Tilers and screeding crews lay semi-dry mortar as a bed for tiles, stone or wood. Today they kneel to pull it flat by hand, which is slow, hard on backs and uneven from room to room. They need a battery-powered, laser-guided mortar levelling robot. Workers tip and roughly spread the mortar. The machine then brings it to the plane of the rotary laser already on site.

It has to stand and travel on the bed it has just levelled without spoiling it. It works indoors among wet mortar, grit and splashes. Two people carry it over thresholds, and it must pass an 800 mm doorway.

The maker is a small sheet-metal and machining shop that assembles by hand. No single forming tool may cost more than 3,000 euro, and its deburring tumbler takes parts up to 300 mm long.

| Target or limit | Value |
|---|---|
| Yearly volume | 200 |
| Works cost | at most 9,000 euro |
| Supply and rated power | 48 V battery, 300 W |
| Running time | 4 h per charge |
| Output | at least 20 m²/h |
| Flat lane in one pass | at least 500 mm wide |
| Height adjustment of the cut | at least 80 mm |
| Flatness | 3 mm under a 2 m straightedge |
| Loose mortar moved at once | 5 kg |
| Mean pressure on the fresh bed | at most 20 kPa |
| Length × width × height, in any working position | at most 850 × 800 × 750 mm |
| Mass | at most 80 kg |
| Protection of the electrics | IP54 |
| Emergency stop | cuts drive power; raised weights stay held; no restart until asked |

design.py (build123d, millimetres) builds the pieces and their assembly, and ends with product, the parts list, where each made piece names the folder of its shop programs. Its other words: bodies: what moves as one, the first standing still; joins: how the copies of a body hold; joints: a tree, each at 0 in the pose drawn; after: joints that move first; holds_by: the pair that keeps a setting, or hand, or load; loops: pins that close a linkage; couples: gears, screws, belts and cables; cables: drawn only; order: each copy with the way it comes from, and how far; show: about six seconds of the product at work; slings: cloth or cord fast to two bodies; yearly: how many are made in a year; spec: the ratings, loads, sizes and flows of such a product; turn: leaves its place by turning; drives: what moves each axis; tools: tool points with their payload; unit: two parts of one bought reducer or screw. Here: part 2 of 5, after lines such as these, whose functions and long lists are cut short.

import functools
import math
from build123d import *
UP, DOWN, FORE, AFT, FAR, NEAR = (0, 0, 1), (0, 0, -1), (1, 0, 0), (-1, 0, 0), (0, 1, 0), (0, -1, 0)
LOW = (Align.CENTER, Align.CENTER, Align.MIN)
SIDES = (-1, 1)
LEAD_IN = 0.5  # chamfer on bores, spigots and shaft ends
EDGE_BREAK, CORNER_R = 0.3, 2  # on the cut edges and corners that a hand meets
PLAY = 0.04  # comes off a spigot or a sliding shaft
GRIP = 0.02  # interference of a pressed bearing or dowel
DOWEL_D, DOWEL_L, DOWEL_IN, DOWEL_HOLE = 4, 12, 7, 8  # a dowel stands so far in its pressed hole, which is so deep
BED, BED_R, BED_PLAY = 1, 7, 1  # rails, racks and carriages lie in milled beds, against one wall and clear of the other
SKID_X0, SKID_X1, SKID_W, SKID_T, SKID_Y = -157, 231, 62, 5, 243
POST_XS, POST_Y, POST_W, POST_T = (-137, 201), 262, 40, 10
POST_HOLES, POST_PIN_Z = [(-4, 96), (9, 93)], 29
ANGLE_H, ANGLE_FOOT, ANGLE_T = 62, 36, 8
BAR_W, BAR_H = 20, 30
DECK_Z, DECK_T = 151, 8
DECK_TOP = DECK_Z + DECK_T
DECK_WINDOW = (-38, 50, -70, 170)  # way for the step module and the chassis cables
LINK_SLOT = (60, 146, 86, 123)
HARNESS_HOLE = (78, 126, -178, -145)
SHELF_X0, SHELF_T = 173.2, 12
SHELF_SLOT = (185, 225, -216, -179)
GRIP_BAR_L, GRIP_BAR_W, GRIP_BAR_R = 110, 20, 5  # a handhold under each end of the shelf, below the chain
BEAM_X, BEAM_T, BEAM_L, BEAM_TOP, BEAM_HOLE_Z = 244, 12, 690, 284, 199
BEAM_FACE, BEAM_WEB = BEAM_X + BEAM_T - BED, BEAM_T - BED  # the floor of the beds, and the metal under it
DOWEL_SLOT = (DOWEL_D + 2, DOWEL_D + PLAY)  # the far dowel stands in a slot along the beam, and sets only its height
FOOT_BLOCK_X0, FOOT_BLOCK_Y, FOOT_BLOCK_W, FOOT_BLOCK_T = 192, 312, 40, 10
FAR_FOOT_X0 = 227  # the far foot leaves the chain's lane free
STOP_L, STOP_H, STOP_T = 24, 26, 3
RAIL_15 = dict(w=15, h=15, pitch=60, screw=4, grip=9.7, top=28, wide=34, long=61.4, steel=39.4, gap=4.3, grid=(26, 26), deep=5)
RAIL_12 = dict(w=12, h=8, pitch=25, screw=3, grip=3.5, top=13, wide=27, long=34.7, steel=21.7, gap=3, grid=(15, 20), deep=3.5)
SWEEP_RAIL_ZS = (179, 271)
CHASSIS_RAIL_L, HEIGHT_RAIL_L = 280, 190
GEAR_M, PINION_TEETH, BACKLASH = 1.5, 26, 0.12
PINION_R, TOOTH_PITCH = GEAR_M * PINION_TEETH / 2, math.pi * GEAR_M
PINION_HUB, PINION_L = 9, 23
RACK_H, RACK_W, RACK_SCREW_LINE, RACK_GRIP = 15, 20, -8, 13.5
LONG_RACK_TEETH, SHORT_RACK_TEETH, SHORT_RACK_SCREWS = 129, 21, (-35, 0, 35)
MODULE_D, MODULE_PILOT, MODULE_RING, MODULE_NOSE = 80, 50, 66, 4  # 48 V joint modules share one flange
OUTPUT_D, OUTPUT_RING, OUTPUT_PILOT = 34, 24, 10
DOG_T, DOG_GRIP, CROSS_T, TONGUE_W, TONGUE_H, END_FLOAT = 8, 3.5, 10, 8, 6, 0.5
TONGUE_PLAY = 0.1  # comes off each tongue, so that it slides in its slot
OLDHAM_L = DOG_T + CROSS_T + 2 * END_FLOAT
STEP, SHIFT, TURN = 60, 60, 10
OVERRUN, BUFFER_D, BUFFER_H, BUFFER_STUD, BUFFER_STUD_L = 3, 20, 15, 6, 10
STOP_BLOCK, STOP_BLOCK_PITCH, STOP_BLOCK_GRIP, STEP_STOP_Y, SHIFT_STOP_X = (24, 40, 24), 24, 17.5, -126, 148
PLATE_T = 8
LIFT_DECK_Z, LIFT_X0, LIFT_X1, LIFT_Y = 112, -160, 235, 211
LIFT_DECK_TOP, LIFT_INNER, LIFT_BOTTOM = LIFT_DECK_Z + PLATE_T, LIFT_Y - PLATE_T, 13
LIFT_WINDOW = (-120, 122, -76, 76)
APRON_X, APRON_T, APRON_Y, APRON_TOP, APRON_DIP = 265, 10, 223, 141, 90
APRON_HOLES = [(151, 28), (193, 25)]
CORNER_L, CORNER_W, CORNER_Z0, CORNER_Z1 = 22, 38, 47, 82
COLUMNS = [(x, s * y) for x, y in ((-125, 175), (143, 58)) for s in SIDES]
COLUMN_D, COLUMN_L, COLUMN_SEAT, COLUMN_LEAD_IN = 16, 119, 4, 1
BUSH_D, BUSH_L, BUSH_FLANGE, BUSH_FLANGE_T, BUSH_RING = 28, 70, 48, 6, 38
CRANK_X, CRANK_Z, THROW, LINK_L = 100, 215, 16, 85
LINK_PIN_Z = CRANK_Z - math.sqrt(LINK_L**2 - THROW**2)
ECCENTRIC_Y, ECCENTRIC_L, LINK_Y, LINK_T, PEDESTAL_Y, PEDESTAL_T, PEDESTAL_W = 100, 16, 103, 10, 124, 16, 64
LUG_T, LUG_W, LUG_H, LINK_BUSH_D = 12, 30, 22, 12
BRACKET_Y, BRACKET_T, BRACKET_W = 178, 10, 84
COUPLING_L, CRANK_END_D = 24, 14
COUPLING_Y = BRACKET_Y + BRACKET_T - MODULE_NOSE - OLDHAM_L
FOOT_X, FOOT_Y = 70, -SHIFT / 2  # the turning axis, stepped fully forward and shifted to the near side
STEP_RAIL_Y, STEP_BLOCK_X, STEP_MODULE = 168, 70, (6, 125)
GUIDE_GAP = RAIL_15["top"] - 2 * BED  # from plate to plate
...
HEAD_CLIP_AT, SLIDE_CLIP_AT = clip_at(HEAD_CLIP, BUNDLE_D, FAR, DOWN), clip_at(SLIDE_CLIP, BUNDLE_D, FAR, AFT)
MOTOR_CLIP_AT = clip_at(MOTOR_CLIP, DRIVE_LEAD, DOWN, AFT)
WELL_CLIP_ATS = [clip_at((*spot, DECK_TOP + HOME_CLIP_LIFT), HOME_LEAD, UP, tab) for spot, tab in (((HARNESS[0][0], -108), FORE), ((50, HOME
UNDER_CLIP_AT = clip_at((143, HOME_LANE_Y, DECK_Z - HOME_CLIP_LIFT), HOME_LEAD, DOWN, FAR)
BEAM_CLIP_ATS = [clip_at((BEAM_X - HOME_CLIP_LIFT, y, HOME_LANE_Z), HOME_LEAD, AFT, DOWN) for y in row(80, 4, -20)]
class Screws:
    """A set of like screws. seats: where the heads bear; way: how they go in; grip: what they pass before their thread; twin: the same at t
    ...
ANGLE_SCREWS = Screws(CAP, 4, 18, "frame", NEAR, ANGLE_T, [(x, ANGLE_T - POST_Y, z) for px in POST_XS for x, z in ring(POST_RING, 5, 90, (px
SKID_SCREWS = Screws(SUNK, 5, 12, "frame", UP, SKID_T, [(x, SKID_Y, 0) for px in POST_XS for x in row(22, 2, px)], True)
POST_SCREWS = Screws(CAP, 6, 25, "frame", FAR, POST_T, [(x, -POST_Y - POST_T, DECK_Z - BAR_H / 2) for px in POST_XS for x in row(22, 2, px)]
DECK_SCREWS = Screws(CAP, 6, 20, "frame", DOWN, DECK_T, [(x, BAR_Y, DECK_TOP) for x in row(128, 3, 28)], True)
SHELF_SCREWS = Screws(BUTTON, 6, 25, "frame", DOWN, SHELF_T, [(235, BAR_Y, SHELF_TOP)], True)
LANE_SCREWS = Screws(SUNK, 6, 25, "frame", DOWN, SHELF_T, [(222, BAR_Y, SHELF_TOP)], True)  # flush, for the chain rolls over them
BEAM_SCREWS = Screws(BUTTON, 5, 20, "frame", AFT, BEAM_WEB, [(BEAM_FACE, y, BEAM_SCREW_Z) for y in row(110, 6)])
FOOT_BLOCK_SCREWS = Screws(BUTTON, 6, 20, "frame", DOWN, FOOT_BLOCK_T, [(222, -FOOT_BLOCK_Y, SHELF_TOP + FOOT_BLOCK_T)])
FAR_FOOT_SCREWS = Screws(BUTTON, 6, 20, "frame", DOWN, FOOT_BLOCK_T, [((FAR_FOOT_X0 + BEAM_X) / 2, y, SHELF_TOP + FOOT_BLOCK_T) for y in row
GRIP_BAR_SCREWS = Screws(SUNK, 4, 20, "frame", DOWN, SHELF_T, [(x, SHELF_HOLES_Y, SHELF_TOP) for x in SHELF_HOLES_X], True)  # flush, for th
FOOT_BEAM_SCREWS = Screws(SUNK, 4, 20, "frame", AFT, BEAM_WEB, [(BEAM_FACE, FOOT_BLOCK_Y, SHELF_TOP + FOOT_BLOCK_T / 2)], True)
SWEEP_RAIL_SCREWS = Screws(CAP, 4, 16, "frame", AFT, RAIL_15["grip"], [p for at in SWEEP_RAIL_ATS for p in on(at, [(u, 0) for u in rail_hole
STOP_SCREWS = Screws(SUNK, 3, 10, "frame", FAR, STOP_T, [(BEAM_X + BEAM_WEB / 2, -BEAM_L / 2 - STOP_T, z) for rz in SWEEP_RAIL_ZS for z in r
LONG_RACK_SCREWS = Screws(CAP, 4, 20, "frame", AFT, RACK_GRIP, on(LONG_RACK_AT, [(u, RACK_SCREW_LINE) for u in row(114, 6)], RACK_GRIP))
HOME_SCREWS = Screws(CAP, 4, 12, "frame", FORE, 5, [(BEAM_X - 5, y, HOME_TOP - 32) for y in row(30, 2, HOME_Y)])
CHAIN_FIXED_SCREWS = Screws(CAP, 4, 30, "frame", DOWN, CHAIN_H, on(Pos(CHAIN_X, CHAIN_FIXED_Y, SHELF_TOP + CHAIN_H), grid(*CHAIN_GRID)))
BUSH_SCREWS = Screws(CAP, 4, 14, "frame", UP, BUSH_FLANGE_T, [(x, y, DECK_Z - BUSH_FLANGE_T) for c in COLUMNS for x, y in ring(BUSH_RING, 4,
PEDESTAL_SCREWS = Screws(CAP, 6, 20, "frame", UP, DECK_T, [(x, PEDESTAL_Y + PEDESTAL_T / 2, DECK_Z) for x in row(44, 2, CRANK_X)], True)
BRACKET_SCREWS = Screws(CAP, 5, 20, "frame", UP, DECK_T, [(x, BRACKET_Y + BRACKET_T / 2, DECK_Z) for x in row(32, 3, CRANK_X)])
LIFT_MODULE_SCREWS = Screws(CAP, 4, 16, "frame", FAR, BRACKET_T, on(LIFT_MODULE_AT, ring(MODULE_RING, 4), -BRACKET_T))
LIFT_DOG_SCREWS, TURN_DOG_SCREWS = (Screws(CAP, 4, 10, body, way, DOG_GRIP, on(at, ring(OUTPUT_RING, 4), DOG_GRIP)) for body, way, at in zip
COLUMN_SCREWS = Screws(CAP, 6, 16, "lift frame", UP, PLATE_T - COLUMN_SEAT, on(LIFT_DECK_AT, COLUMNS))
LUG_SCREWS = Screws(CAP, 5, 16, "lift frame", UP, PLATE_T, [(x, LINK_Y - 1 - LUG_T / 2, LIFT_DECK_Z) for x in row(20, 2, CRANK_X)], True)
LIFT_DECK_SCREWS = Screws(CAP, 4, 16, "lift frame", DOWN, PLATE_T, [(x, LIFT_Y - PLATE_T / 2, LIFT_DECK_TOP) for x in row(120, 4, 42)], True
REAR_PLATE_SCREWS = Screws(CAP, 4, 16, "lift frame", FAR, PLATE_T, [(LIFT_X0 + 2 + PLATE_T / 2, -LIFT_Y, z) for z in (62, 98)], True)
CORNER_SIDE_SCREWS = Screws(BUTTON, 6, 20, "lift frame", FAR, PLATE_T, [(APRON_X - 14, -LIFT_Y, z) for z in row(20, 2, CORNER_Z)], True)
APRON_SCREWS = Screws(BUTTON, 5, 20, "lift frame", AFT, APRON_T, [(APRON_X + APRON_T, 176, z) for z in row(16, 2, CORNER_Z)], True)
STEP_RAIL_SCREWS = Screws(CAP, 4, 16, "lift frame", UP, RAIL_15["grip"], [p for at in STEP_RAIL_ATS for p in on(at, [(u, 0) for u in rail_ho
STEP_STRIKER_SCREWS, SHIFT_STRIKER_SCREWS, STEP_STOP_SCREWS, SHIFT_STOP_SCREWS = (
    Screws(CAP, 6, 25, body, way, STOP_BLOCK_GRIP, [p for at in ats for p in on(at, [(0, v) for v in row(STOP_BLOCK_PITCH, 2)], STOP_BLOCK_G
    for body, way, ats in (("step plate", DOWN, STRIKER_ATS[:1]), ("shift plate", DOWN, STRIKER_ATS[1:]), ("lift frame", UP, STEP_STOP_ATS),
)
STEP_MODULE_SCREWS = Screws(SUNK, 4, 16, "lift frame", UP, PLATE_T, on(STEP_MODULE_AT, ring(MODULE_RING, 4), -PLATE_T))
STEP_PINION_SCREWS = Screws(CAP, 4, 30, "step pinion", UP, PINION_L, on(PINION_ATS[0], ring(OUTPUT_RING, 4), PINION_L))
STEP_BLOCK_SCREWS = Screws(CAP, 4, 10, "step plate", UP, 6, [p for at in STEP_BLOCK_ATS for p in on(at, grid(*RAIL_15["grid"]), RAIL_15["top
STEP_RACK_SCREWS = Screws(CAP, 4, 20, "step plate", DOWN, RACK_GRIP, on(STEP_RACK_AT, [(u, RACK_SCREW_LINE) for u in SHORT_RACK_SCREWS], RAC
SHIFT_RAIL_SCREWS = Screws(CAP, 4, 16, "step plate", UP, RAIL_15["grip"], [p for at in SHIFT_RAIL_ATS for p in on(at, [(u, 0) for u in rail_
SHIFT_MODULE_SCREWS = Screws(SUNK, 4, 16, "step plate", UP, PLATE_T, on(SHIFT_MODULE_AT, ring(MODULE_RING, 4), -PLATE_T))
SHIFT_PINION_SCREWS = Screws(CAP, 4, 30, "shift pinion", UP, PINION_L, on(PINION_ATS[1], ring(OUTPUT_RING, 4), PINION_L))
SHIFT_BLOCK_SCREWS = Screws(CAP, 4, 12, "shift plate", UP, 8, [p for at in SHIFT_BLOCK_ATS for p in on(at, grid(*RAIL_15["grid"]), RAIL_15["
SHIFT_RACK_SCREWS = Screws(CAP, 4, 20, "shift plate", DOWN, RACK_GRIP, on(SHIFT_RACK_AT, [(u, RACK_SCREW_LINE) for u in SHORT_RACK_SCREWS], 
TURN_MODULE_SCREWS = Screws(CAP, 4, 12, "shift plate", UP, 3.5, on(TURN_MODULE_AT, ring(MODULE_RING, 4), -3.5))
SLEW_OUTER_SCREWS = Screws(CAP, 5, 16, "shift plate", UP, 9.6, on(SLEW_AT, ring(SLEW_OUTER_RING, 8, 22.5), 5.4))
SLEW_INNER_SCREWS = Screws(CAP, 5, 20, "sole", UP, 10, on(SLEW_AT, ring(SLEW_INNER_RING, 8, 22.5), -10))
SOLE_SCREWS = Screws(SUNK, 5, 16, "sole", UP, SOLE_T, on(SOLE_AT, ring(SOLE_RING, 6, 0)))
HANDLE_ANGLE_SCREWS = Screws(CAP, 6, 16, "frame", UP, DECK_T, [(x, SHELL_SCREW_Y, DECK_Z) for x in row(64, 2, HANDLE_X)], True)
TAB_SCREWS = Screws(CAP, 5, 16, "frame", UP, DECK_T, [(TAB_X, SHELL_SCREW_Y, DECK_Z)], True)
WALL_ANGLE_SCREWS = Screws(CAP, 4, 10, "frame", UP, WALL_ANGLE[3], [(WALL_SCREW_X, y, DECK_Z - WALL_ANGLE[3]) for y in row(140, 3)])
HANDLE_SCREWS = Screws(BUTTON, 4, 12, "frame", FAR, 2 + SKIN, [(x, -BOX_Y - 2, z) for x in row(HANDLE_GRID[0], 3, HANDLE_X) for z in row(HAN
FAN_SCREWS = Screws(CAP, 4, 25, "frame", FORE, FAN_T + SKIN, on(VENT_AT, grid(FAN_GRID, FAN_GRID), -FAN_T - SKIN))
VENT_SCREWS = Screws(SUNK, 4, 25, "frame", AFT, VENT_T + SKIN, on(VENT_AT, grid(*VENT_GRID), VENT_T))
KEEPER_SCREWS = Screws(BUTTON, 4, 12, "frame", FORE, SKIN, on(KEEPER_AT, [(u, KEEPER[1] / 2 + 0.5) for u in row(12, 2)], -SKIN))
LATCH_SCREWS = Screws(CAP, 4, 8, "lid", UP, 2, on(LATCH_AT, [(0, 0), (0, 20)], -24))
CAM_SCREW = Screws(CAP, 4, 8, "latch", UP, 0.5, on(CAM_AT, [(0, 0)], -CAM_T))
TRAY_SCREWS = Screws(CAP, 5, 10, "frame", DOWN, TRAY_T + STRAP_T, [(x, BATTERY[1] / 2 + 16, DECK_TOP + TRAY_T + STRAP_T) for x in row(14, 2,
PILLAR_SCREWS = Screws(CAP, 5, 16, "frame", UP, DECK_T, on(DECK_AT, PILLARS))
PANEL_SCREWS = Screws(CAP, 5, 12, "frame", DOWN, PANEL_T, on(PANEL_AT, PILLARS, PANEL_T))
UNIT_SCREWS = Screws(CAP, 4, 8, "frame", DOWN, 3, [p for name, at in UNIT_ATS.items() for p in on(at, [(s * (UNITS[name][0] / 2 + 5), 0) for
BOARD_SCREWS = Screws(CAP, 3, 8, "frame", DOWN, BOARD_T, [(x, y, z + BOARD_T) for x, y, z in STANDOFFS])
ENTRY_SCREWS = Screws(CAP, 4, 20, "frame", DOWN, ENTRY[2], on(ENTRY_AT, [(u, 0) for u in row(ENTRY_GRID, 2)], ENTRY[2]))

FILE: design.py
DECK_CLIP_SCREW, HEAD_CLIP_SCREW, SLIDE_CLIP_SCREW, MOTOR_CLIP_SCREW, WELL_CLIP_SCREWS, UNDER_CLIP_SCREW, BEAM_CLIP_SCREWS = (
    Screws(CAP, 4, 10, body, way, CLIP_GRIP, [p for at in ats for p in on(at, [(d / 2 + CLIP_REACH, 0)], CLIP_GRIP)])
    for body, way, ats, d in (
        ("frame", UP, [DECK_CLIP_AT], BUNDLE_D), ("carriage", NEAR, [HEAD_CLIP_AT], BUNDLE_D), ("slide", NEAR, [SLIDE_CLIP_AT], BUNDLE_D), ("tool", UP, [MOTOR_CLIP_AT], DRIVE_LEAD),
        ("frame", DOWN, WELL_CLIP_ATS, HOME_LEAD), ("frame", UP, [UNDER_CLIP_AT], HOME_LEAD), ("frame", FORE, BEAM_CLIP_ATS, HOME_LEAD),
    )
)
# A sweep carriage has no screw where the module or its socket covers the hole
SWEEP_BLOCK_SCREWS = Screws(CAP, 4, 8, "carriage", AFT, 3.7, [p for at in SWEEP_BLOCK_ATS for p in on(at, grid(*RAIL_15["grid"]), RAIL_15["top"] + 3.7) if math.hypot(p[1], p[2] - SWEEP_PINION_Z) > MODULE_D / 2 + 6 * (p[1] < 0)])
SWEEP_MODULE_SCREWS = Screws(SUNK, 4, 16, "carriage", FORE, PLATE_T, on(SWEEP_MODULE_AT, ring(MODULE_RING, 4), -PLATE_T))
SWEEP_PINION_SCREWS = Screws(CAP, 4, 30, "sweep pinion", FORE, PINION_L, on(PINION_ATS[2], ring(OUTPUT_RING, 4), PINION_L))
HEIGHT_RAIL_SCREWS = Screws(CAP, 3, 10, "carriage", AFT, RAIL_12["grip"], [p for at in HEIGHT_RAIL_ATS for p in on(at, [(u, 0) for u in rail_holes(RAIL_12, HEIGHT_RAIL_L)], RAIL_12["grip"])])
ARM_SCREWS = Screws(SUNK, 4, 16, "carriage", AFT, PLATE_T, [(CARRIAGE_FACE, y, ARM_Z + ARM_T / 2) for y in row(19, 3)])
CHAIN_MOVING_SCREWS = Screws(BUTTON, 4, 8, "carriage", DOWN, ARM_TONGUE, on(Pos(CHAIN_X, CHAIN_MOVING_Y, ARM_Z + ARM_TONGUE), grid(*CHAIN_GRID)))
BRIDGE_SCREWS = Screws(CAP, 3, 8, "carriage", FAR, BRIDGE_T, [(x, -BRIDGE_Y, BRIDGE_Z0 + 3.5) for x in (187, 268)], True)
RELIEF_SCREWS = Screws(CAP, 4, 12, "carriage", DOWN, RELIEF_FLANGE[1], on(RELIEF_AT, [(0, v) for v in row(RELIEF_GRID, 2)], ARM_T + RELIEF_FLANGE[1]))
RAIL_GUARD_SCREWS = Screws(BUTTON, 3, 10, "carriage", UP, GUARD_T, [(CARRIAGE_X + PLATE_T / 2, y, CARRIAGE_Z0 - GUARD_T) for y in row(48, 3)])
BALL_BLOCK_SCREWS = Screws(SUNK, 5, 20, "carriage", FORE, PLATE_T, [(CARRIAGE_X, BALL_Y, z) for z in row(28, 3, 299)])
SERVO_SCREWS = Screws(CAP, 3, 10, "slide", UP, BEARING_PLATE_T - SERVO_RECESS, on(SERVO_AT, grid(SERVO_GRID, SERVO_GRID), SERVO_RECESS - BEARING_PLATE_T))
BELT_GUARD_SCREWS = Screws(CAP, 3, 12, "slide", UP, BELT_GUARD_EAR_H, on(BELT_GUARD_AT, BELT_GUARD_EARS, BELT_GUARD_EAR_H))
HEIGHT_BLOCK_SCREWS = Screws(CAP, 3, 8, "slide", AFT, PAD_T, [p for at in HEIGHT_BLOCK_ATS for p in on(at, grid(*RAIL_12["grid"]), RAIL_12["top"] + PAD_T)])
PAD_SCREWS = Screws(SUNK, 4, 16, "slide", FORE, PAD_T, [(PAD_X, HEIGHT_RAIL_Y, z) for z in HEIGHT_BLOCK_ZS], True)
BEARING_PLATE_SCREWS = Screws(CAP, 4, 16, "slide", FAR, PLATE_T, [(x, -CHEEK_Y - PLATE_T, BEARING_PLATE_Z + BEARING_PLATE_T / 2) for x in (BEARING_PLATE_X0 + 6, BEARING_PLATE_X1 - 6)], True)
HOUSING_SCREWS = Screws(SUNK, 4, 25, "slide", UP, BEARING_PLATE_T, on(HOUSING_AT, [(u, 0) for u in row(HOUSING_GRID, 2)], -BEARING_PLATE_T))
NUT_SCREWS = Screws(CAP, 4, 20, "carriage", DOWN, NUT_FLANGE_T, on(NUT_AT, ring(NUT_RING, 4), -NUT_FLANGE_T))
TILT_MODULE_SCREWS = Screws(CAP, 4, 14, "slide", NEAR, PLATE_T, on(TILT_MODULE_AT, ring(MODULE_RING, 4), -PLATE_T), True)
TILT_HUB_SCREWS = Screws(SUNK, 4, 20, "tool", NEAR, TOOL_T + 9, on(TILT_HUB_AT, ring(OUTPUT_RING, 4), -TOOL_T))
TILT_PIN_SCREWS = Screws(SUNK, 4, 12, "tool", FAR, TOOL_T, on(TILT_PIN_AT, ring(OUTPUT_RING, 4), -TOOL_T))
BULKHEAD_SCREWS = Screws(SUNK, 4, 16, "tool", FAR, TOOL_T, [(CASE_X1 + PLATE_T / 2, -TOOL_Y - TOOL_T, z) for z in (147, 166)], True)
TOP_PLATE_SCREWS = Screws(SUNK, 3, 12, "tool", FAR, TOOL_T, [(x, -TOOL_Y - TOOL_T, TOP_PLATE_Z + PLATE_T / 2) for x in (416, 464)], True)
CASE_SCREWS = Screws(CAP, 5, 16, "tool", AFT, PLATE_T, on(BULKHEAD_AT, grid(18, 11, (0, 99.5)), PLATE_T))
GUARD_SCREWS = Screws(BUTTON, 3, 10, "tool", UP, GUARD_T, [(x, TOOL_Y + TOOL_T / 2, GUARD_RIM_Z - GUARD_T) for x in row(61, 3, 463)], True)
FLOOR_SCREWS = Screws(BUTTON, 3, 10, "tool", UP, GUARD_T, [(x, TOOL_Y + TOOL_T / 2, HEEL_Z - GUARD_T) for x in (347, 373)], True)
MOTOR_SCREWS = Screws(SUNK, 4, 12, "tool", FORE, MOTOR_PLATE_T, on(MOTOR_AT, ring(MOTOR_RING, 4), -MOTOR_PLATE_T))
MOTOR_PLATE_SCREWS = Screws(CAP, 4, 14, "tool", AFT, MOTOR_PLATE_T, on(MOTOR_PLATE_AT, MOTOR_SLOTS, MOTOR_PLATE_T))
NOSE_SCREWS = Screws(CAP, 3, 10, "tool", AFT, 4, on(NOSE_AT, ring(NOSE_RING, 4), 4))
COVER_SCREWS = Screws(SUNK, 3, 10, "tool", FORE, CASE_COVER_T - COVER_STEP, [(CASE_X0 + COVER_STEP, y, z) for y, z in ((23, 90), (23, 135), (21, 169))], True)
COVER_FOOT_SCREWS = Screws(SUNK, 4, 25, "tool", FORE, CASE_COVER_T, [(CASE_X0, 19, 28)], True)
SHOE_SCREWS = Screws(SUNK, 3, 10, "tool", UP, SHOE_T, [(x, 0, CASE_Z0 - SHOE_T) for x in (356, 372)])
AUGER_SCREW, MOTOR_END_SCREW, BALL_END_SCREW = (
    Screws(BUTTON, 5, 12, body, way, washer[3], on(at, [(0, 0)], washer[3]))
    for body, way, at, washer in zip(("auger", "motor shaft", "ball screw"), (FORE, FORE, DOWN), END_WASHER_ATS, (WASHER, WASHER, STOP_WASHER))
)
HOOD_SCREWS = Screws(CAP, 4, 8, "tool", FAR, SKIN + HOOD_PLAY, [(x, -HOOD_Y, z) for x, z in HOOD_SCREW_XZ], True)
DISC_SCREWS = Screws(SUNK, 3, 20, "tool", DOWN, MAST_FOOT_T + DISC_T + SKIN, on(MAST_FOOT_AT, [ring(DISC_RING, 1, a)[0] for a in (-125, -55, 55, 125, 180)], MAST_FOOT_T))
MAST_SCREWS = Screws(SUNK, 4, 12, "tool", UP, MAST_FOOT_T, [(MAST_X, MAST_LEG_Y + 2, MAST_Z0 - MAST_FOOT_T)], True)
TABLE_SCREWS = Screws(SUNK, 3, 12, "tool", DOWN, TABLE_T, [(x, y, MAST_Z1 + TABLE_T) for x, y in ((MAST_X, 13), (TABLE_X1 - 5.5, 9))], True)
SCREEN_SCREWS = Screws(SUNK, 3, 12, "tool", UP, TABLE_T, [(SCREEN_X + SCREEN_T / 2, y, MAST_Z1) for y in row(20, 4)])
VISOR_SCREWS = Screws(CAP, 3, 8, "tool", DOWN, VISOR_T, [(SCREEN_X + SCREEN_T / 2, y, SCREEN_TOP + VISOR_T) for y in row(36, 3)])
CLINOMETER_SCREWS = Screws(CAP, 4, 8, "tool", UP, 3, on(CLINOMETER_AT, [(s * (CLINOMETER[0] / 2 + 5), 0) for s in SIDES], 3))
CAMERA_SCREWS = Screws(CAP, 3, 20, "tool", AFT, CAMERA_T - 3, [(TABLE_X1 + CAMERA_T - 3, 9, 446)], True)


# ================================================================ features
def rect(x0, x1, y0, y1, r=0, mode=Mode.ADD):
    """A rectangle between its sides, in the open sketch."""
    with Locations(((x0 + x1) / 2, (y0 + y1) / 2)):
        RectangleRounded(x1 - x0, abs(y1 - y0), r, mode=mode) if r else Rectangle(x1 - x0, abs(y1 - y0), mode=mode)


def outline(points):
    """A face through corners (x, y), or (x, y, radius) where they are rounded."""
    with BuildSketch() as face:
        Polygon(*[p[:2] for p in points], align=None)
        for x, y, r in (p for p in points if len(p) > 2 and p[2]):
            fillet(face.vertices().sort_by_distance((x, y, 0))[0], r)
    return face.sketch


def strip(path, t):
    """The section of a bent sheet. The path runs along one face through (x, y, inside radius), and the metal lies on its left."""
    ways = [(Vector(*b[:2]) - Vector(*a[:2])).normalized() for a, b in zip(path, path[1:])]
    near, far = [], []
    for p, a, b in zip(path, ways[:1] + ways, ways + ways[-1:]):
        q = Vector(*p[:2]) + Vector(-a.Y - b.Y, a.X + b.X) * (t / (1 + a.dot(b)))
        radii = (p[2] + t, p[2])[:: 1 if a.cross(b).Z > 0 else -1] if len(p) > 2 else (0, 0)
        near.append((*p[:2], radii[0]))
        far.append((q.X, q.Y, radii[1]))
    return outline(near + far[::-1])


def stepped(runs, out=1):
    """The outline (radius, z) of runs (diameter, from z, to z), outside or, with out -1, in a bore. Ends and shoulders get a lead-in."""
    points = []
    for k, (d, z0, z1) in enumerate(runs):
        for z, way, j in ((z0, 1, k - 1), (z1, -1, k + 1)):
            free = not 0 <= j < len(runs) or out * (d - runs[j][0]) > 4 * LEAD_IN
            points += [(d / 2 - out * LEAD_IN, z), (d / 2, z + way * LEAD_IN)][::way] if d and free else [(d / 2, z)]
    return points


def turned(steps, bore=()):
    """The half section of a round piece."""
    with BuildSketch(Plane.XZ) as half:
        Polygon(*stepped(steps), *stepped(bore or [(0, steps[0][1], steps[-1][2])], -1)[::-1], align=None)
    return half.sketch


def rod(d, z0, z1, x=0, y=0, mode=Mode.ADD):
    with Locations((x, y, z0)):
        Cylinder(d / 2, z1 - z0, align=LOW, mode=mode)


def block(x0, x1, y0, y1, z0, z1, mode=Mode.ADD):
    with Locations(((x0 + x1) / 2, (y0 + y1) / 2, (z0 + z1) / 2)):
        Box(x1 - x0, y1 - y0, z1 - z0, mode=mode)


def holes(d, points, z0, z1):
    with Locations(*[(x, y, z0) for x, y in points]):
        Cylinder(d / 2, z1 - z0, align=LOW, mode=Mode.SUBTRACT)


def seat(d, points, mouth, floor):
    """Bores with a lead-in at their mouth."""
    holes(d, points, min(mouth, floor), max(mouth, floor))
    with Locations(*[along((x, y, mouth), UP if floor > mouth else DOWN) for x, y in points]):
        Cone(d / 2 + LEAD_IN, d / 2, LEAD_IN, align=LOW, mode=Mode.SUBTRACT)


def clear(at, *sets, recess=0):
    """Clearance holes for sets of screws in the piece that stands at at, with their countersinks, or counterbores as deep as recess."""
    for s in sets:
        with Locations(*[p * Pos(0, 0, -s.grip) for p in s.places(at)]):
            Cylinder(METRIC[s.d][1] / 2, s.grip, align=LOW, mode=Mode.SUBTRACT)
        if s.kind == SUNK:
            with Locations(*[p * Pos(0, 0, -0.62 * s.d) for p in s.places(at)]):
                Cone(s.d / 2, 1.12 * s.d, 0.62 * s.d, align=LOW, mode=Mode.SUBTRACT)
        elif recess:
            with Locations(*s.places(at)):
                Cylinder(METRIC[s.d][3] / 2, recess, align=LOW, mode=Mode.SUBTRACT)


def tap(at, *sets, through=0):
    """Tapped holes for sets of screws: through a wall that thick, or blind and three pitches deeper than the screw."""
    for s in sets:
        depth = through or s.length - s.grip + 3 * METRIC[s.d][0]
        with Locations(*[p * Pos(0, 0, -s.grip - depth) for p in s.places(at)]):
            Cylinder(s.d / 2, depth, align=LOW, mode=Mode.SUBTRACT)


def beds(rects, z0):
    """Milled beds for guides, from z0 upward."""
    with BuildSketch(Plane.XY.offset(z0)) as floors:
        for sides in rects:
            rect(*sides, BED_R)
    extrude(floors.sketch, amount=BED, mode=Mode.SUBTRACT)


def key_seat(width, length, floor, z):
    """A DIN 6885 seat in a shaft along z, open toward +x."""
    with BuildSketch(Plane.YZ.offset(floor)) as slot:
        with Locations((0, z)):
            SlotOverall(length, width, rotation=90)
    extrude(slot.sketch, amount=2 * width, mode=Mode.SUBTRACT)


# ================================================================ legs and frame
def make_skid():
    with BuildPart() as skid:
        with BuildSketch():
            rect(SKID_X0, SKID_X1, -SKID_W / 2, SKID_W / 2, 2)
        extrude(amount=SKID_T)
        holes(5.5, [(SKID_X1 - 8, s * (SKID_W / 2 - 8)) for s in SIDES], 0, SKID_T)
        clear(SKID_ATS[0], SKID_SCREWS)
    return skid.part


def make_post():
    with BuildPart() as post:
        block(-POST_W / 2, POST_W / 2, SKID_T, DECK_Z, 0, POST_T)
        holes(5.5, POST_HOLES, 0, POST_T)
        holes(3.4, [(0, POST_PIN_Z)], 0, POST_T)
        tap(POST_ATS[0], ANGLE_SCREWS, through=POST_T)
        clear(POST_ATS[0], POST_SCREWS)
    return post.part


def angle_section(height, foot, t=ANGLE_T):
    return outline([(0, 0), (foot, 0), (foot, t), (t, t), (t, height), (0, height)])


def make_foot_angle():
    with BuildPart() as angle:
        with BuildSketch(Plane.YZ):
            add(angle_section(ANGLE_H, ANGLE_FOOT))
        extrude(amount=POST_W / 2, both=True)
        clear(ANGLE_ATS[0], ANGLE_SCREWS)
        tap(ANGLE_ATS[0], SKID_SCREWS, through=ANGLE_T)
    return angle.part


def make_crossbar():
    with BuildPart() as bar:
        block(SKID_X0, BEAM_X, -BAR_W / 2, BAR_W / 2, -BAR_H / 2, BAR_H / 2)
        tap(BAR_ATS[0], POST_SCREWS, through=BAR_W)
        tap(BAR_ATS[0], DECK_SCREWS, SHELF_SCREWS, LANE_SCREWS)
    return bar.part

def box_outline(inset, mode=Mode.ADD):
    """The box's plan so far inside its skin, in the open sketch."""
    RectangleRounded(2 * (BOX_X - inset), 2 * (BOX_Y - inset), BOX_R - inset, mode=mode)


def make_deck():
    with BuildPart() as deck:
        with BuildSketch():
            box_outline(SKIN + DECK_GAP)
            rect(*DECK_WINDOW, 12, Mode.SUBTRACT)
            rect(*HARNESS_HOLE, 12, Mode.SUBTRACT)
            for s in SIDES:
                rect(*LINK_SLOT[:2], s * LINK_SLOT[2], s * LINK_SLOT[3], 6, Mode.SUBTRACT)
        extrude(amount=DECK_T)
        seat(BUSH_D, COLUMNS, 0, DECK_T)
        clear(DECK_AT, DECK_SCREWS, PEDESTAL_SCREWS, BRACKET_SCREWS, PILLAR_SCREWS, HANDLE_ANGLE_SCREWS, TAB_SCREWS)
        tap(DECK_AT, BUSH_SCREWS, TRAY_SCREWS, WALL_ANGLE_SCREWS, DECK_CLIP_SCREW, WELL_CLIP_SCREWS, UNDER_CLIP_SCREW, through=DECK_T)
    return deck.part


def make_shelf():
    with BuildPart() as shelf:
        with BuildSketch():
            add(outline([(SHELF_X0, -BEAM_L / 2, CORNER_R), (BEAM_X, -BEAM_L / 2), (BEAM_X, BEAM_L / 2), (SHELF_X0, BEAM_L / 2, CORNER_R)]))
            rect(*SHELF_SLOT, 10, Mode.SUBTRACT)
        extrude(amount=SHELF_T)
        clear(SHELF_AT, SHELF_SCREWS, LANE_SCREWS, GRIP_BAR_SCREWS)
        tap(SHELF_AT, FOOT_BLOCK_SCREWS, FAR_FOOT_SCREWS, CHAIN_FIXED_SCREWS, through=SHELF_T)
        tap(SHELF_AT, BEAM_SCREWS)
        with Locations(*[along((BEAM_X, y, z - DECK_Z), AFT) for y, z in BEAM_DOWELS]):
            Cylinder((DOWEL_D - GRIP) / 2, DOWEL_HOLE, align=LOW, mode=Mode.SUBTRACT)
    return shelf.part


BEAM_BEDS = [
    (-BEAM_L / 2 - 2 * BED_R, BEAM_L / 2 + 2 * BED_R, z0, z1)
    for z0, z1 in ((DECK_Z - BED_R, SWEEP_RAIL_ZS[0] + RAIL_15["w"] / 2), (SWEEP_RAIL_ZS[1] - RAIL_15["w"] / 2, BEAM_TOP + BED_R))
] + [rack_bed(0, LONG_RACK_TEETH, SWEEP_PINION_Z + PINION_R, -1)]


def make_beam():
    with BuildPart() as beam:
        with BuildSketch():
            rect(-BEAM_L / 2, BEAM_L / 2, DECK_Z, BEAM_TOP, CORNER_R)
        extrude(amount=BEAM_T)
        beds(BEAM_BEDS, BEAM_WEB)
        holes(5.5, [(s * STOP_PIN_Y, BEAM_HOLE_Z) for s in SIDES], 0, BEAM_T)
        holes(STOP_PIN_D, [(s * STOP_PIN_Y, SWEEP_PINION_Z) for s in SIDES], 0, BEAM_T)  # tapped for the stop pins
        holes(DOWEL_D + GRIP, BEAM_DOWELS[:1], 0, BEAM_T)
        with BuildSketch():
            with Locations(BEAM_DOWELS[1]):
                SlotOverall(*DOWEL_SLOT)
        extrude(amount=BEAM_T, mode=Mode.SUBTRACT)
        clear(BEAM_AT, BEAM_SCREWS, FOOT_BEAM_SCREWS)
        tap(BEAM_AT, SWEEP_RAIL_SCREWS, LONG_RACK_SCREWS, through=BEAM_WEB)
        tap(BEAM_AT, HOME_SCREWS, STOP_SCREWS, BEAM_CLIP_SCREWS)
    return beam.part


def make_beam_foot():
    with BuildPart() as foot:
        block(FOOT_BLOCK_X0, BEAM_X, -FOOT_BLOCK_W / 2, FOOT_BLOCK_W / 2, 0, FOOT_BLOCK_T)
        holes(8.5, [(FOOT_BLOCK_X0 + 11, 0)], 0, FOOT_BLOCK_T)
        holes(4.5, [(BEAM_X - 8, 5 - FOOT_BLOCK_W / 2)], 0, FOOT_BLOCK_T)
        clear(FOOT_BLOCK_ATS[0], FOOT_BLOCK_SCREWS)
        tap(FOOT_BLOCK_ATS[0], FOOT_BEAM_SCREWS)
    return foot.part


def make_far_beam_foot():
    with BuildPart() as foot:
        block(FAR_FOOT_X0, BEAM_X, -FOOT_BLOCK_W / 2, FOOT_BLOCK_W / 2, 0, FOOT_BLOCK_T)
        clear(FOOT_BLOCK_ATS[1], FAR_FOOT_SCREWS)
        tap(FOOT_BLOCK_ATS[1], FOOT_BEAM_SCREWS)
    return foot.part


def make_grip_bar():
    with BuildPart() as bar:
        with BuildSketch(Plane.YZ):
            RectangleRounded(GRIP_BAR_W, GRIP_BAR_W, GRIP_BAR_R)
        extrude(amount=GRIP_BAR_L / 2, both=True)
        chamfer(bar.faces().filter_by(Plane.YZ).edges(), LEAD_IN)
        tap(GRIP_BAR_ATS[0], GRIP_BAR_SCREWS)
    return bar.part


def make_rail_stop():
    with BuildPart() as stop:
        with BuildSketch():
            add(outline([(0, -STOP_H / 2, 1), (STOP_L, -STOP_H / 2, 6), (STOP_L, STOP_H / 2, 6), (0, STOP_H / 2, 1)]))
        extrude(amount=STOP_T)
        clear(STOP_ATS[0], STOP_SCREWS)
    return stop.part


def rack(teeth, at, screws):
    """Module 1.5 rack along x, with its pitch line on the axis and a gap in the middle."""
    half, flank = teeth * TOOTH_PITCH / 2, math.tan(math.radians(20))
    gap = [(TOOTH_PITCH / 4 + y * flank, y) for y in (-1.25 * GEAR_M, GEAR_M)]
    with BuildPart() as bar:
        with BuildSketch():
            rect(-half, half, GEAR_M - RACK_H, GEAR_M)
            with GridLocations(TOOTH_PITCH, 1, teeth, 1):
                Polygon(*mirrored(gap), align=None, mode=Mode.SUBTRACT)
        extrude(amount=RACK_W)
        clear(at, screws, recess=RACK_W)
    return bar.part


def make_long_rack():
    return rack(LONG_RACK_TEETH, LONG_RACK_AT, LONG_RACK_SCREWS)


def make_short_rack():
    return rack(SHORT_RACK_TEETH, STEP_RACK_AT, STEP_RACK_SCREWS)


PINION_STEPS = [(OUTPUT_PILOT - PLAY, -2.5, 0), (OUTPUT_D, 0, PINION_HUB), (2 * (PINION_R + GEAR_M), PINION_HUB, PINION_L)]


def make_pinion():
    base = PINION_R * math.cos(math.radians(20))

    def flank(r):
        """A point of the tooth gap that lies centred on +x."""
        involute = lambda radius: math.tan(a := math.acos(min(base / radius, 1))) - a
        turn = (TOOTH_PITCH / 4 + BACKLASH / 2) / PINION_R + involute(r) - involute(PINION_R)
        return r * math.cos(turn), r * math.sin(turn)

    side_of_gap = [flank(base + k * (PINION_R + GEAR_M + 0.3 - base) / 4) for k in range(5)]
    root = flank(PINION_R - 1.25 * GEAR_M)
    with BuildSketch() as gap:
        with BuildLine():
            Line((root[0], 0), root)
            Line(root, side_of_gap[0])
            Spline(*side_of_gap)
            Line(side_of_gap[-1], (side_of_gap[-1][0], 0))
            mirror(about=Plane.XZ)
        make_face()
    with BuildPart() as pinion:
        revolve(turned(PINION_STEPS), Axis.Z)
        with BuildSketch(Plane.XY.offset(PINION_HUB)):
            with PolarLocations(0, PINION_TEETH, 180 / PINION_TEETH):
                add(gap.sketch)
        extrude(amount=PINION_L - PINION_HUB, mode=Mode.SUBTRACT)
        clear(PINION_ATS[0], STEP_PINION_SCREWS)
    return pinion.part


DOG_STEPS = [PINION_STEPS[0], (OUTPUT_D, 0, DOG_T + TONGUE_H)]
CROSS_STEPS = [(OUTPUT_D, 0, CROSS_T + TONGUE_H)]
TONGUE_SIDES = [(-OUTPUT_D, OUTPUT_D, *sorted((s * (TONGUE_W - TONGUE_PLAY) / 2, s * (OUTPUT_D / 2 + BED_R)))) for s in SIDES]


def make_drive_dog():
    with BuildPart() as dog:
        revolve(turned(DOG_STEPS), Axis.Z)
        for sides in TONGUE_SIDES:
            block(*sides, DOG_T, DOG_T + TONGUE_H, Mode.SUBTRACT)
        clear(DOG_ATS[0], LIFT_DOG_SCREWS, recess=DOG_T - DOG_GRIP)
    return dog.part


def make_cross_disc():
    """It floats, in grease, on the dog's tongue and in the driven hub's slot."""
    with BuildPart() as disc:
        revolve(turned(CROSS_STEPS), Axis.Z)
        block(-OUTPUT_D, OUTPUT_D, -TONGUE_W / 2, TONGUE_W / 2, 0, TONGUE_H, Mode.SUBTRACT)
        for sides in crosswise(TONGUE_SIDES):
            block(*sides, CROSS_T, CROSS_T + TONGUE_H, Mode.SUBTRACT)
    return disc.part


# ================================================================ foot lift
CRANK_END = PEDESTAL_Y + 14
CRANK_STEPS = [(20, -CRANK_END, -ECCENTRIC_Y), (25, -ECCENTRIC_Y, ECCENTRIC_Y), (20, ECCENTRIC_Y, CRANK_END), (CRANK_END_D - PLAY, CRANK_END, COUPLING_Y - TONGUE_H - END_FLOAT)]
KEY_SCREW_Z = (COUPLING_L + TONGUE_H) / 2 + 1
ECCENTRIC_KEY_Y, COUPLING_KEY_Y = ECCENTRIC_Y + ECCENTRIC_L / 2, COUPLING_Y - KEY_SCREW_Z
CRANK_KEYS = [(6, 14, 6.5, -ECCENTRIC_KEY_Y), (6, 14, 6.5, ECCENTRIC_KEY_Y), (5, 14, 4, COUPLING_KEY_Y)]


def make_lift_shaft():
    with BuildPart() as shaft:
        revolve(turned(CRANK_STEPS), Axis.Z)
        for key in CRANK_KEYS:
            key_seat(*key)
    return shaft.part


ECCENTRIC_BORE, ECCENTRIC_KEYWAY = 20.02, (6.04, 12.8)
ECCENTRIC_STEPS = [(65, 0, LINK_Y - ECCENTRIC_Y), (BEARINGS["6812"][0] + GRIP, LINK_Y - ECCENTRIC_Y, ECCENTRIC_L)]


def make_eccentric():
    with BuildPart() as eccentric:
        revolve(turned(ECCENTRIC_STEPS), Axis.Z)
        seat(ECCENTRIC_BORE, [(-THROW, 0)], 0, ECCENTRIC_L)
        block(-THROW, ECCENTRIC_KEYWAY[1] - THROW, -ECCENTRIC_KEYWAY[0] / 2, ECCENTRIC_KEYWAY[0] / 2, 0, ECCENTRIC_L, Mode.SUBTRACT)
    return eccentric.part


COUPLING_STEPS, COUPLING_BORE, COUPLING_KEYWAY = [(OUTPUT_D + 2, 0, COUPLING_L)], [(CRANK_END_D, 0, COUPLING_L)], (5.04, 9.3)


def make_coupling():
    with BuildPart() as hub:
        revolve(turned(COUPLING_STEPS, COUPLING_BORE), Axis.Z)
        block(0, COUPLING_KEYWAY[1], -COUPLING_KEYWAY[0] / 2, COUPLING_KEYWAY[0] / 2, 0, COUPLING_L, Mode.SUBTRACT)
        block(-OUTPUT_D, OUTPUT_D, -TONGUE_W / 2, TONGUE_W / 2, 0, TONGUE_H, Mode.SUBTRACT)
        with Locations(along((0, 0, KEY_SCREW_Z), FORE)):
            Cylinder(2, OUTPUT_D, align=LOW, mode=Mode.SUBTRACT)  # set screw over the key
    return hub.part


def make_lift_link():
    big, small = 46, 10
    lean = math.asin((big - small) / LINK_L)
    with BuildPart() as link:
        with BuildSketch():
            Circle(big)
            with Locations((0, -LINK_L)):
                Circle(small)
            Polygon(*mirrored([(small * math.cos(lean), -LINK_L - small * math.sin(lean)), (big * math.cos(lean), -big * math.sin(lean))]), align=None)
        extrude(amount=LINK_T)
        seat(BEARINGS["6812"][1] - GRIP, [(0, 0)], LINK_T, 0)
        seat(LINK_BUSH_D - GRIP, [(0, -LINK_L)], LINK_T, 0)
    return link.part


def make_link_lug():
    with BuildPart() as lug:
        with BuildSketch():
            add(outline(mirrored([(LUG_W / 2, 0), (LUG_W / 2, LUG_H, 5)])))
        extrude(amount=LUG_T)
        holes(8, [(0, LINK_PIN_Z - LIFT_DECK_TOP)], 0, LUG_T)
        tap(LUG_ATS[0], LUG_SCREWS)
    return lug.part


def make_pedestal():
    with BuildPart() as pedestal:
        with BuildSketch():
            add(outline(mirrored([(PEDESTAL_W / 2, DECK_TOP - CRANK_Z), (PEDESTAL_W / 2, 30, 22)])))
        extrude(amount=PEDESTAL_T)
        seat(BEARINGS["6004"][1] - GRIP, [(0, 0)], PEDESTAL_T, PEDESTAL_T - BEARINGS["6004"][2])
        holes(36, [(0, 0)], 0, PEDESTAL_T)
        tap(PEDESTAL_ATS[0], PEDESTAL_SCREWS)
    return pedestal.part


def make_module_bracket():
    with BuildPart() as bracket:
        with BuildSketch():
            add(outline(mirrored([(BRACKET_W / 2, DECK_TOP - CRANK_Z), (BRACKET_W / 2, BRACKET_W / 2, 24)])))
        extrude(amount=BRACKET_T)
        seat(MODULE_PILOT, [(0, 0)], 0, BRACKET_T)
        clear(BRACKET_AT, LIFT_MODULE_SCREWS)
        tap(BRACKET_AT, BRACKET_SCREWS)
    return bracket.part


def make_column():
    with BuildPart() as column:
        rod(COLUMN_D, 0, COLUMN_L)
        rims = column.edges().filter_by(GeomType.CIRCLE).sort_by(Axis.Z)
        chamfer(rims[0], LEAD_IN)
        chamfer(rims[-1], COLUMN_LEAD_IN)
        tap(COLUMN_ATS[0], COLUMN_SCREWS)
    return column.part


LIFT_DECK_BEDS = rail_beds(FOOT_X - STEP / 2, CHASSIS_RAIL_L, STEP_RAIL_Y)


def make_lift_deck():
    with BuildPart() as deck:
        with BuildSketch():
            rect(LIFT_X0, LIFT_X1, -LIFT_Y, LIFT_Y, 3)
            rect(*LIFT_WINDOW, 12, Mode.SUBTRACT)
        extrude(amount=PLATE_T)
        beds(LIFT_DECK_BEDS, 0)
        seat(MODULE_PILOT, [STEP_MODULE], PLATE_T, 0)
        seat(COLUMN_D, COLUMNS, PLATE_T, PLATE_T - COLUMN_SEAT)
        clear(LIFT_DECK_AT, COLUMN_SCREWS, LUG_SCREWS, LIFT_DECK_SCREWS, STEP_MODULE_SCREWS)
        tap(LIFT_DECK_AT, STEP_RAIL_SCREWS, STEP_STOP_SCREWS, through=PLATE_T)
    return deck.part


def make_side_plate():
    with BuildPart() as plate:
        with BuildSketch():
            add(outline([(LIFT_X0, LIFT_BOTTOM, 3), (237, LIFT_BOTTOM, 3), (243, CORNER_Z0 - 2, 5), (APRON_X, CORNER_Z0 - 2), (APRON_X, LIFT_DECK_Z), (LIFT_X0, LIFT_DECK_Z)]))
        extrude(amount=PLATE_T)
        clear(SIDE_PLATE_ATS[0], REAR_PLATE_SCREWS, CORNER_SIDE_SCREWS)
        tap(SIDE_PLATE_ATS[0], LIFT_DECK_SCREWS)
    return plate.part


def make_apron():
    with BuildPart() as plate:
        with BuildSketch():
            add(outline(mirrored([(LIFT_INNER, LIFT_BOTTOM, 3), (APRON_Y, 60, 6), (APRON_Y, APRON_TOP, 2), (APRON_Y - 12, APRON_TOP, 2), (150, APRON_DIP, 20)])))
        extrude(amount=APRON_T)
        holes(6.6, mirrored(APRON_HOLES) + [(0, 44)], 0, APRON_T)
        clear(APRON_AT, APRON_SCREWS)
    return plate.part


def make_rear_plate():
    with BuildPart() as plate:
        block(-LIFT_INNER, LIFT_INNER, 40, LIFT_DECK_Z, 2, 2 + PLATE_T)
        tap(REAR_PLATE_AT, REAR_PLATE_SCREWS)
    return plate.part


def make_corner_block():
    with BuildPart() as corner:
        block(-CORNER_L, 0, 0, CORNER_W, CORNER_Z0 - CORNER_Z, CORNER_Z1 - CORNER_Z)
        tap(CORNER_ATS[0], CORNER_SIDE_SCREWS, APRON_SCREWS)
    return corner.part


# ================================================================ step, shift and turn
STEP_PLATE_BEDS = [*block_beds(STEP_BLOCK_X, STEP_RAIL_Y, STEP_PLATE[1] / 2), rack_bed(STEP_MODULE[0] + STEP / 2 - FOOT_X, SHORT_RACK_TEETH, STEP_MODULE[1] - PINION_R, 1)]
STEP_PLATE_RAIL_BEDS = crosswise(rail_beds(0, CHASSIS_RAIL_L, SHIFT_RAIL_X))
SHIFT_PLATE_BEDS = crosswise([*block_beds(SHIFT_BLOCK_Y, SHIFT_RAIL_X, SHIFT_PLATE[0] / 2), rack_bed(0, SHORT_RACK_TEETH, SHIFT_MODULE_X + PINION_R - FOOT_X, -1)])


def make_step_plate():
    with BuildPart() as plate:
        with BuildSketch():
            RectangleRounded(*STEP_PLATE, 10)
            RectangleRounded(MODULE_D + 15, MODULE_D + SHIFT + 24, 36, mode=Mode.SUBTRACT)
        extrude(amount=PLATE_T)
        beds(STEP_PLATE_BEDS, PLATE_T - BED)
        beds(STEP_PLATE_RAIL_BEDS, 0)
        seat(MODULE_PILOT, [(SHIFT_MODULE_X - FOOT_X, 0)], PLATE_T, 0)
        clear(STEP_PLATE_AT, STEP_BLOCK_SCREWS, SHIFT_MODULE_SCREWS, recess=PLATE_T)
        tap(STEP_PLATE_AT, SHIFT_RAIL_SCREWS, SHIFT_STOP_SCREWS, STEP_STRIKER_SCREWS, STEP_RACK_SCREWS, through=PLATE_T)
    return plate.part


def make_shift_plate():
    with BuildPart() as plate:
        with BuildSketch():
            RectangleRounded(*SHIFT_PLATE, 4)
        extrude(amount=SHIFT_PLATE_T)
        beds(SHIFT_PLATE_BEDS, SHIFT_PLATE_T - BED)
        holes(SLEW_D + PLAY, [(0, 0)], 0, SLEW_SEAT)
        holes(SLEW_SPLIT + 3, [(0, 0)], 0, SLEW_SEAT + SLEW_RELIEF)  # keeps the slewing ring's inner race free
        seat(MODULE_PILOT, [(0, 0)], SHIFT_PLATE_T, 0)
        clear(SHIFT_PLATE_AT, SHIFT_BLOCK_SCREWS, TURN_MODULE_SCREWS, recess=SHIFT_PLATE_T)
        tap(SHIFT_PLATE_AT, SLEW_OUTER_SCREWS, SHIFT_RACK_SCREWS, SHIFT_STRIKER_SCREWS, through=SHIFT_PLATE_T)
    return plate.part


def make_stop_block():
    with BuildPart() as stop:
        Box(*STOP_BLOCK, align=LOW)
        with Locations(along((0, 0, GUIDE_GAP / 2), FORE)):
            Cylinder(BUFFER_STUD / 2, STOP_BLOCK[0], mode=Mode.SUBTRACT)  # tapped for the buffers
        clear(STRIKER_ATS[0], STEP_STRIKER_SCREWS, recess=STOP_BLOCK[2] - STOP_BLOCK_GRIP)
    return stop.part


HUB_SHOULDER, HUB_FLOOR = SLEW_Z - SOLE_T, SHIFT_PLATE_Z + SHIFT_PLATE_T - MODULE_NOSE - OLDHAM_L - SOLE_T
HUB_TOP, HUB_RECESS_D, HUB_SLOT_L = HUB_SHOULDER + 8, 46, 44
HUB_STEPS = [(HUB_D, 0, 12), (80, 12, HUB_SHOULDER), (SLEW_BORE - PLAY, HUB_SHOULDER, HUB_TOP)]


def make_sole_hub():
    with BuildPart() as hub:
        revolve(turned(HUB_STEPS), Axis.Z)
        holes(HUB_RECESS_D, [(0, 0)], HUB_FLOOR, HUB_TOP)
        with BuildSketch(Plane.XY.offset(HUB_FLOOR)):
            SlotOverall(HUB_SLOT_L, TONGUE_W, rotation=90)
        extrude(amount=-TONGUE_H, mode=Mode.SUBTRACT)
        clear(HUB_AT, SLEW_INNER_SCREWS, recess=HUB_SHOULDER)
        tap(HUB_AT, SOLE_SCREWS, through=12)
    return hub.part


def make_sole():
    with BuildPart() as sole:
        with BuildSketch():
            RectangleRounded(*SOLE, 4)
        extrude(amount=SOLE_T)
        clear(SOLE_AT, SOLE_SCREWS)
    return sole.part


# ================================================================ box and lid
def box_path(inset, t):
    """The way of a strip round the box, from the middle of its rear."""
    x, y = BOX_X - inset, BOX_Y - inset
    return [(-x, -0.1), *[(i * x, j * y, BOX_R - inset - t) for i, j in ((-1, -1), (1, -1), (1, 1), (-1, 1))], (-x, 0.1)]


SHELL_PATH, LIP_PATH = box_path(0, SKIN), box_path(LIP_INSET, LIP_T)


def make_shell():
    with BuildPart() as shell:
        extrude(strip(SHELL_PATH, SKIN), amount=BOX_TOP - DECK_Z)  # the seam at the rear is butt welded and dressed
        rims, seam = shell.faces().filter_by(Plane.XY), shell.faces().filter_by(Plane.XZ).filter_by_position(Axis.Y, -SKIN, SKIN)
        chamfer([edge for face in (*rims, *seam) for edge in face.edges() if edge.length > 2 * SKIN], EDGE_BREAK)  # the blank's outline is filed on both faces before it is rolled
        with BuildSketch(Plane.YZ.offset(BOX_X)):
            with Locations(*[(s * LOUVRE_Y, LOUVRE_Z - DECK_Z) for s in SIDES]):
                RectangleRounded(*LOUVRE, 2)
            with Locations((VENT_Y, VENT_Z - DECK_Z)):
                Circle(FAN / 2 - 3)
        extrude(amount=-SKIN, mode=Mode.SUBTRACT)
        windows = shell.faces().sort_by(Axis.X)[-1].inner_wires()
        chamfer([edge for window in windows for edge in window.edges()], EDGE_BREAK)  # and so are these windows, outside
        with Locations(*[SHELL_AT.inverse() * at for at in RANGER_ATS[:2]]):
            Cylinder(RANGER_HOLE / 2, 2 * SKIN, mode=Mode.SUBTRACT)
        with Locations(SHELL_AT.inverse() * CHARGE_AT):
            Cylinder(CONTROL_HOLE / 2, 2 * SKIN, mode=Mode.SUBTRACT)
        with Locations(*[SHELL_AT.inverse() * at for at in STUD_ATS]):
            Cylinder(NUT_M4[0] / 2, 2 * SKIN, mode=Mode.SUBTRACT)
        with Locations(*[SHELL_AT.inverse() * VENT_AT * Pos(*spot) for spot in grid(*VENT_GRID)]):
            Cylinder(METRIC[VENT_SCREWS.d][1] / 2, 2 * SKIN, mode=Mode.SUBTRACT)
        clear(SHELL_AT, HANDLE_SCREWS, FAN_SCREWS, KEEPER_SCREWS)
    return shell.part


def make_rim():
    """It is welded all round into the shell's top edge."""
    with BuildPart() as rim:
        with BuildSketch():
            box_outline(SKIN)
            box_outline(SKIN + RIM_W, Mode.SUBTRACT)
        extrude(amount=RIM_T)
    return rim.part


def make_lid_lip():
    """It is welded on the rim, and holds the seal out against the lid's wall."""
    with BuildPart() as lip:
        extrude(strip(LIP_PATH, LIP_T), amount=LIP_H)
    return lip.part


def make_wall_angle():
    with BuildPart() as angle:
        with BuildSketch(Plane.YZ):
            add(angle_section(*WALL_ANGLE[1:]))
        extrude(amount=WALL_ANGLE[0] / 2, both=True)
        clear(WALL_ANGLE_AT, WALL_ANGLE_SCREWS)
    return angle.part

def make_shell_tab():
    with BuildPart() as tab:
        block(-TAB[0] / 2, TAB[0] / 2, 0, TAB[1], 0, TAB[2])
        tap(TAB_ATS[0], TAB_SCREWS, through=TAB[2])
    return tab.part


def well_corners(sides, bay, r):
    """The corners of the well or of its lid, with the bay for the links in front."""
    x0, x1, y0, y1 = sides
    return [(x, y, r) for x, y in ((x0, y0), (x1, y0), (x1, -bay[2]), (bay[0], -bay[1]), (bay[0], bay[1]), (x1, bay[2]), (x1, y1), (x0, y1))]


WELL_PATH = [(WELL[0], -0.1), *well_corners(WELL, WELL_BAY, WELL_R), (WELL[0], 0.1)]


def make_well_wall():
    """It stands on the deck in a bead of adhesive sealant. The seam at the rear is butt welded."""
    with BuildPart() as wall:
        extrude(strip(WELL_PATH, WELL_T), amount=PANEL_Z - SQUEEZED - DECK_TOP)
    return wall.part


@functools.cache
def lid_form(inset):
    """The lid as a solid: its outside, or its inside at the wall's inset."""
    top, slope = LID_TOP - LID_Z - inset, math.tan(math.radians(SLOPE))
    crease = CREASE_X + inset * math.tan(math.radians(SLOPE / 2))
    with BuildPart() as form:
        with BuildSketch():
            box_outline(inset)
        extrude(amount=top, taper=LID_DRAFT)
        fillet(form.edges().group_by(Axis.Z)[-1], LID_EDGE - inset)
        with BuildSketch(Plane.XZ):
            Polygon((crease + 10, top + 10 * slope), (crease - 150, top + 10 * slope), (crease - 150, top - 150 * slope), align=None)
        extrude(amount=BOX_Y, both=True, mode=Mode.SUBTRACT)
        ramp = Plane((crease, 0, top), x_dir=(1, 0, slope), z_dir=(-slope, 0, 1))
        fillet(form.faces().filter_by(ramp).edges(), LID_BLEND - inset)
        walls, rim = ((30, 0), (-12, 0)), ((3, -1), (-1, 3))
        for sections in (walls,) if inset else (walls, rim):  # the latch's pocket, with 8 degrees of draft and a broken rim outside
            with BuildPart(mode=Mode.SUBTRACT) as pocket:
                for depth, flare in sections:
                    with BuildSketch(ramp.offset(-depth)):
                        half = POCKET_Y + inset + flare - 0.14 * (depth + inset)
                        rect(-160, 0.83 * inset + flare - 2 - 0.32 * depth, -half, half, 5 + inset + flare)
                loft(ruled=True)
                split(bisect_by=Plane.XY.offset(POCKET_Z - LID_Z - inset))
                if sections is walls:
                    fillet(pocket.faces().sort_by(Axis.Z)[0].edges(), max(2, inset))
    return form.part


def make_lid():
    with BuildPart() as lid:
        add(lid_form(0))
        add(lid_form(LID_WALL), mode=Mode.SUBTRACT)
        with BuildSketch(Plane.XY.offset(10)):
            with Locations(*[(CONTROL_X, y) for y in CONTROL_YS]):
                Circle(CONTROL_HOLE / 2)
            with Locations((CONTROL_X, GAUGE_Y)):
                RectangleRounded(GAUGE[0] - 6, GAUGE[1] - 6, 4)
            with Locations((LATCH_X, 0)):
                RectangleRounded(LATCH[0] - 6, LATCH[1] - 16, 4)
        extrude(amount=LID_TOP - LID_Z, mode=Mode.SUBTRACT)
        for x, y, level, size in LID_SEATS:
            with BuildSketch(Plane.XY.offset(level - LID_Z)):
                with Locations((x, y)):
                    RectangleRounded(size[0] + 1.5, size[1] + 1.5, 3.5)
            extrude(amount=-LID_SEAT, mode=Mode.SUBTRACT)
    return lid.part


def make_louvre():
    w, h = LOUVRE[0] - 0.8, LOUVRE[1] - 0.8
    pitch = (h - 4) / LOUVRE_SLATS
    with BuildPart() as louvre:
        with BuildSketch():
            RectangleRounded(w + 14, h + 14, 4)
        extrude(amount=-LOUVRE_FLANGE_T - LOUVRE_MAT[2] - 1.2)
        for lip, depth in ((0, LOUVRE_MAT[2]), (4, 2 * LOUVRE_MAT[2])):  # the mat's channel is open at the top
            block(lip - LOUVRE_MAT[0] / 2, LOUVRE_MAT[0] / 2 - lip, lip - LOUVRE_MAT[1] / 2, h, -LOUVRE_FLANGE_T - depth, -LOUVRE_FLANGE_T, Mode.SUBTRACT)
        block(-LOUVRE_MAT[0] / 2, LOUVRE_MAT[0] / 2, LOUVRE_MAT[1] / 2, LOUVRE_MAT[1] / 2 + 2, -LOUVRE_FLANGE_T - 1.5, -LOUVRE_FLANGE_T)  # and a ridge keeps the mat down
        with BuildSketch():
            RectangleRounded(w, h, 2)
        extrude(amount=SKIN)
        with BuildSketch(Plane.YZ):  # the gaps fall outward, so that splashes run off
            with GridLocations(pitch, 1, LOUVRE_SLATS, 1):
                Polygon((-2.2, SKIN), (-0.6, SKIN), (2.2, -LOUVRE_FLANGE_T), (0.6, -LOUVRE_FLANGE_T), align=None)
        extrude(amount=w / 2 - 2, both=True, mode=Mode.SUBTRACT)
    return louvre.part


def make_vent_cover():
    """A frame round the filter mat. It stays on the shell and carries the fan."""
    with BuildPart() as cover:
        with BuildSketch():
            Rectangle(*VENT)
            RectangleRounded(*VENT_MAT[:2], 5, mode=Mode.SUBTRACT)
        extrude(amount=VENT_T)
        holes(MAGNET[0] + 0.1, grid(*MAGNET_GRID), VENT_T - MAGNET[1], VENT_T)
        holes(DOWEL_D - GRIP, VENT_DOWELS, 0, VENT_T)
        clear(VENT_AT, VENT_SCREWS)
        tap(VENT_AT, FAN_SCREWS)
    return cover.part


def make_vent_grille():
    with BuildPart() as grille:
        with BuildSketch():
            RectangleRounded(*VENT, 1)
            with GridLocations(GRILLE_PITCH, 1, 6, 1):
                SlotOverall(*GRILLE_SLOT, rotation=90, mode=Mode.SUBTRACT)
        extrude(amount=GRILLE_T)
        holes(METRIC[DOWEL_D][1], VENT_DOWELS, 0, GRILLE_T)
    return grille.part


def make_handle_angle():
    with BuildPart() as angle:
        with BuildSketch(Plane.YZ):
            add(angle_section(*HANDLE_ANGLE[1:]))
        extrude(amount=HANDLE_ANGLE[0] / 2, both=True)
        tap(HANDLE_ANGLE_ATS[0], HANDLE_SCREWS, HANDLE_ANGLE_SCREWS, through=ANGLE_T)
    return angle.part


def make_latch_keeper():
    half, height, t = KEEPER[0] / 2, *KEEPER[1:]
    with BuildPart() as keeper:
        extrude(outline([(-half, KEEPER_RAMP[1], 1), (KEEPER_RAMP[0] - half, 0, 10), (half, 0, 1), (half, height, 1), (-half, height, 1)]), amount=t)  # the ramp draws the lid down on its seal
        tap(KEEPER_AT, KEEPER_SCREWS, through=t)
    return keeper.part


TRAY_X = BATTERY[0] / 2 + 1 + TRAY_T
TRAY_PATH = [(-TRAY_X, 32), (-TRAY_X, 0, 2), (TRAY_X, 0, 2), (TRAY_X, 32)]
STRAP_Y, STRAP_Z = BATTERY[1] / 2 + 1, BATTERY_TOP + SQUEEZED - DECK_TOP
STRAP_PATH = mirrored([(-STRAP_Y - 24, TRAY_T), (-STRAP_Y, TRAY_T, 2), (-STRAP_Y, STRAP_Z, 2)])


def make_battery_tray():
    with BuildPart() as tray:
        extrude(strip(TRAY_PATH, TRAY_T), amount=STRAP_Y + 23, both=True)
        clear(TRAY_AT, TRAY_SCREWS)
    return tray.part


def make_battery_strap():
    with BuildPart() as strap:
        with BuildSketch(Plane.XY.offset(STRAP_X)):
            add(strip(STRAP_PATH, STRAP_T))
        extrude(amount=STRAP_W / 2, both=True)
        clear(STRAP_AT, TRAY_SCREWS)
    return strap.part
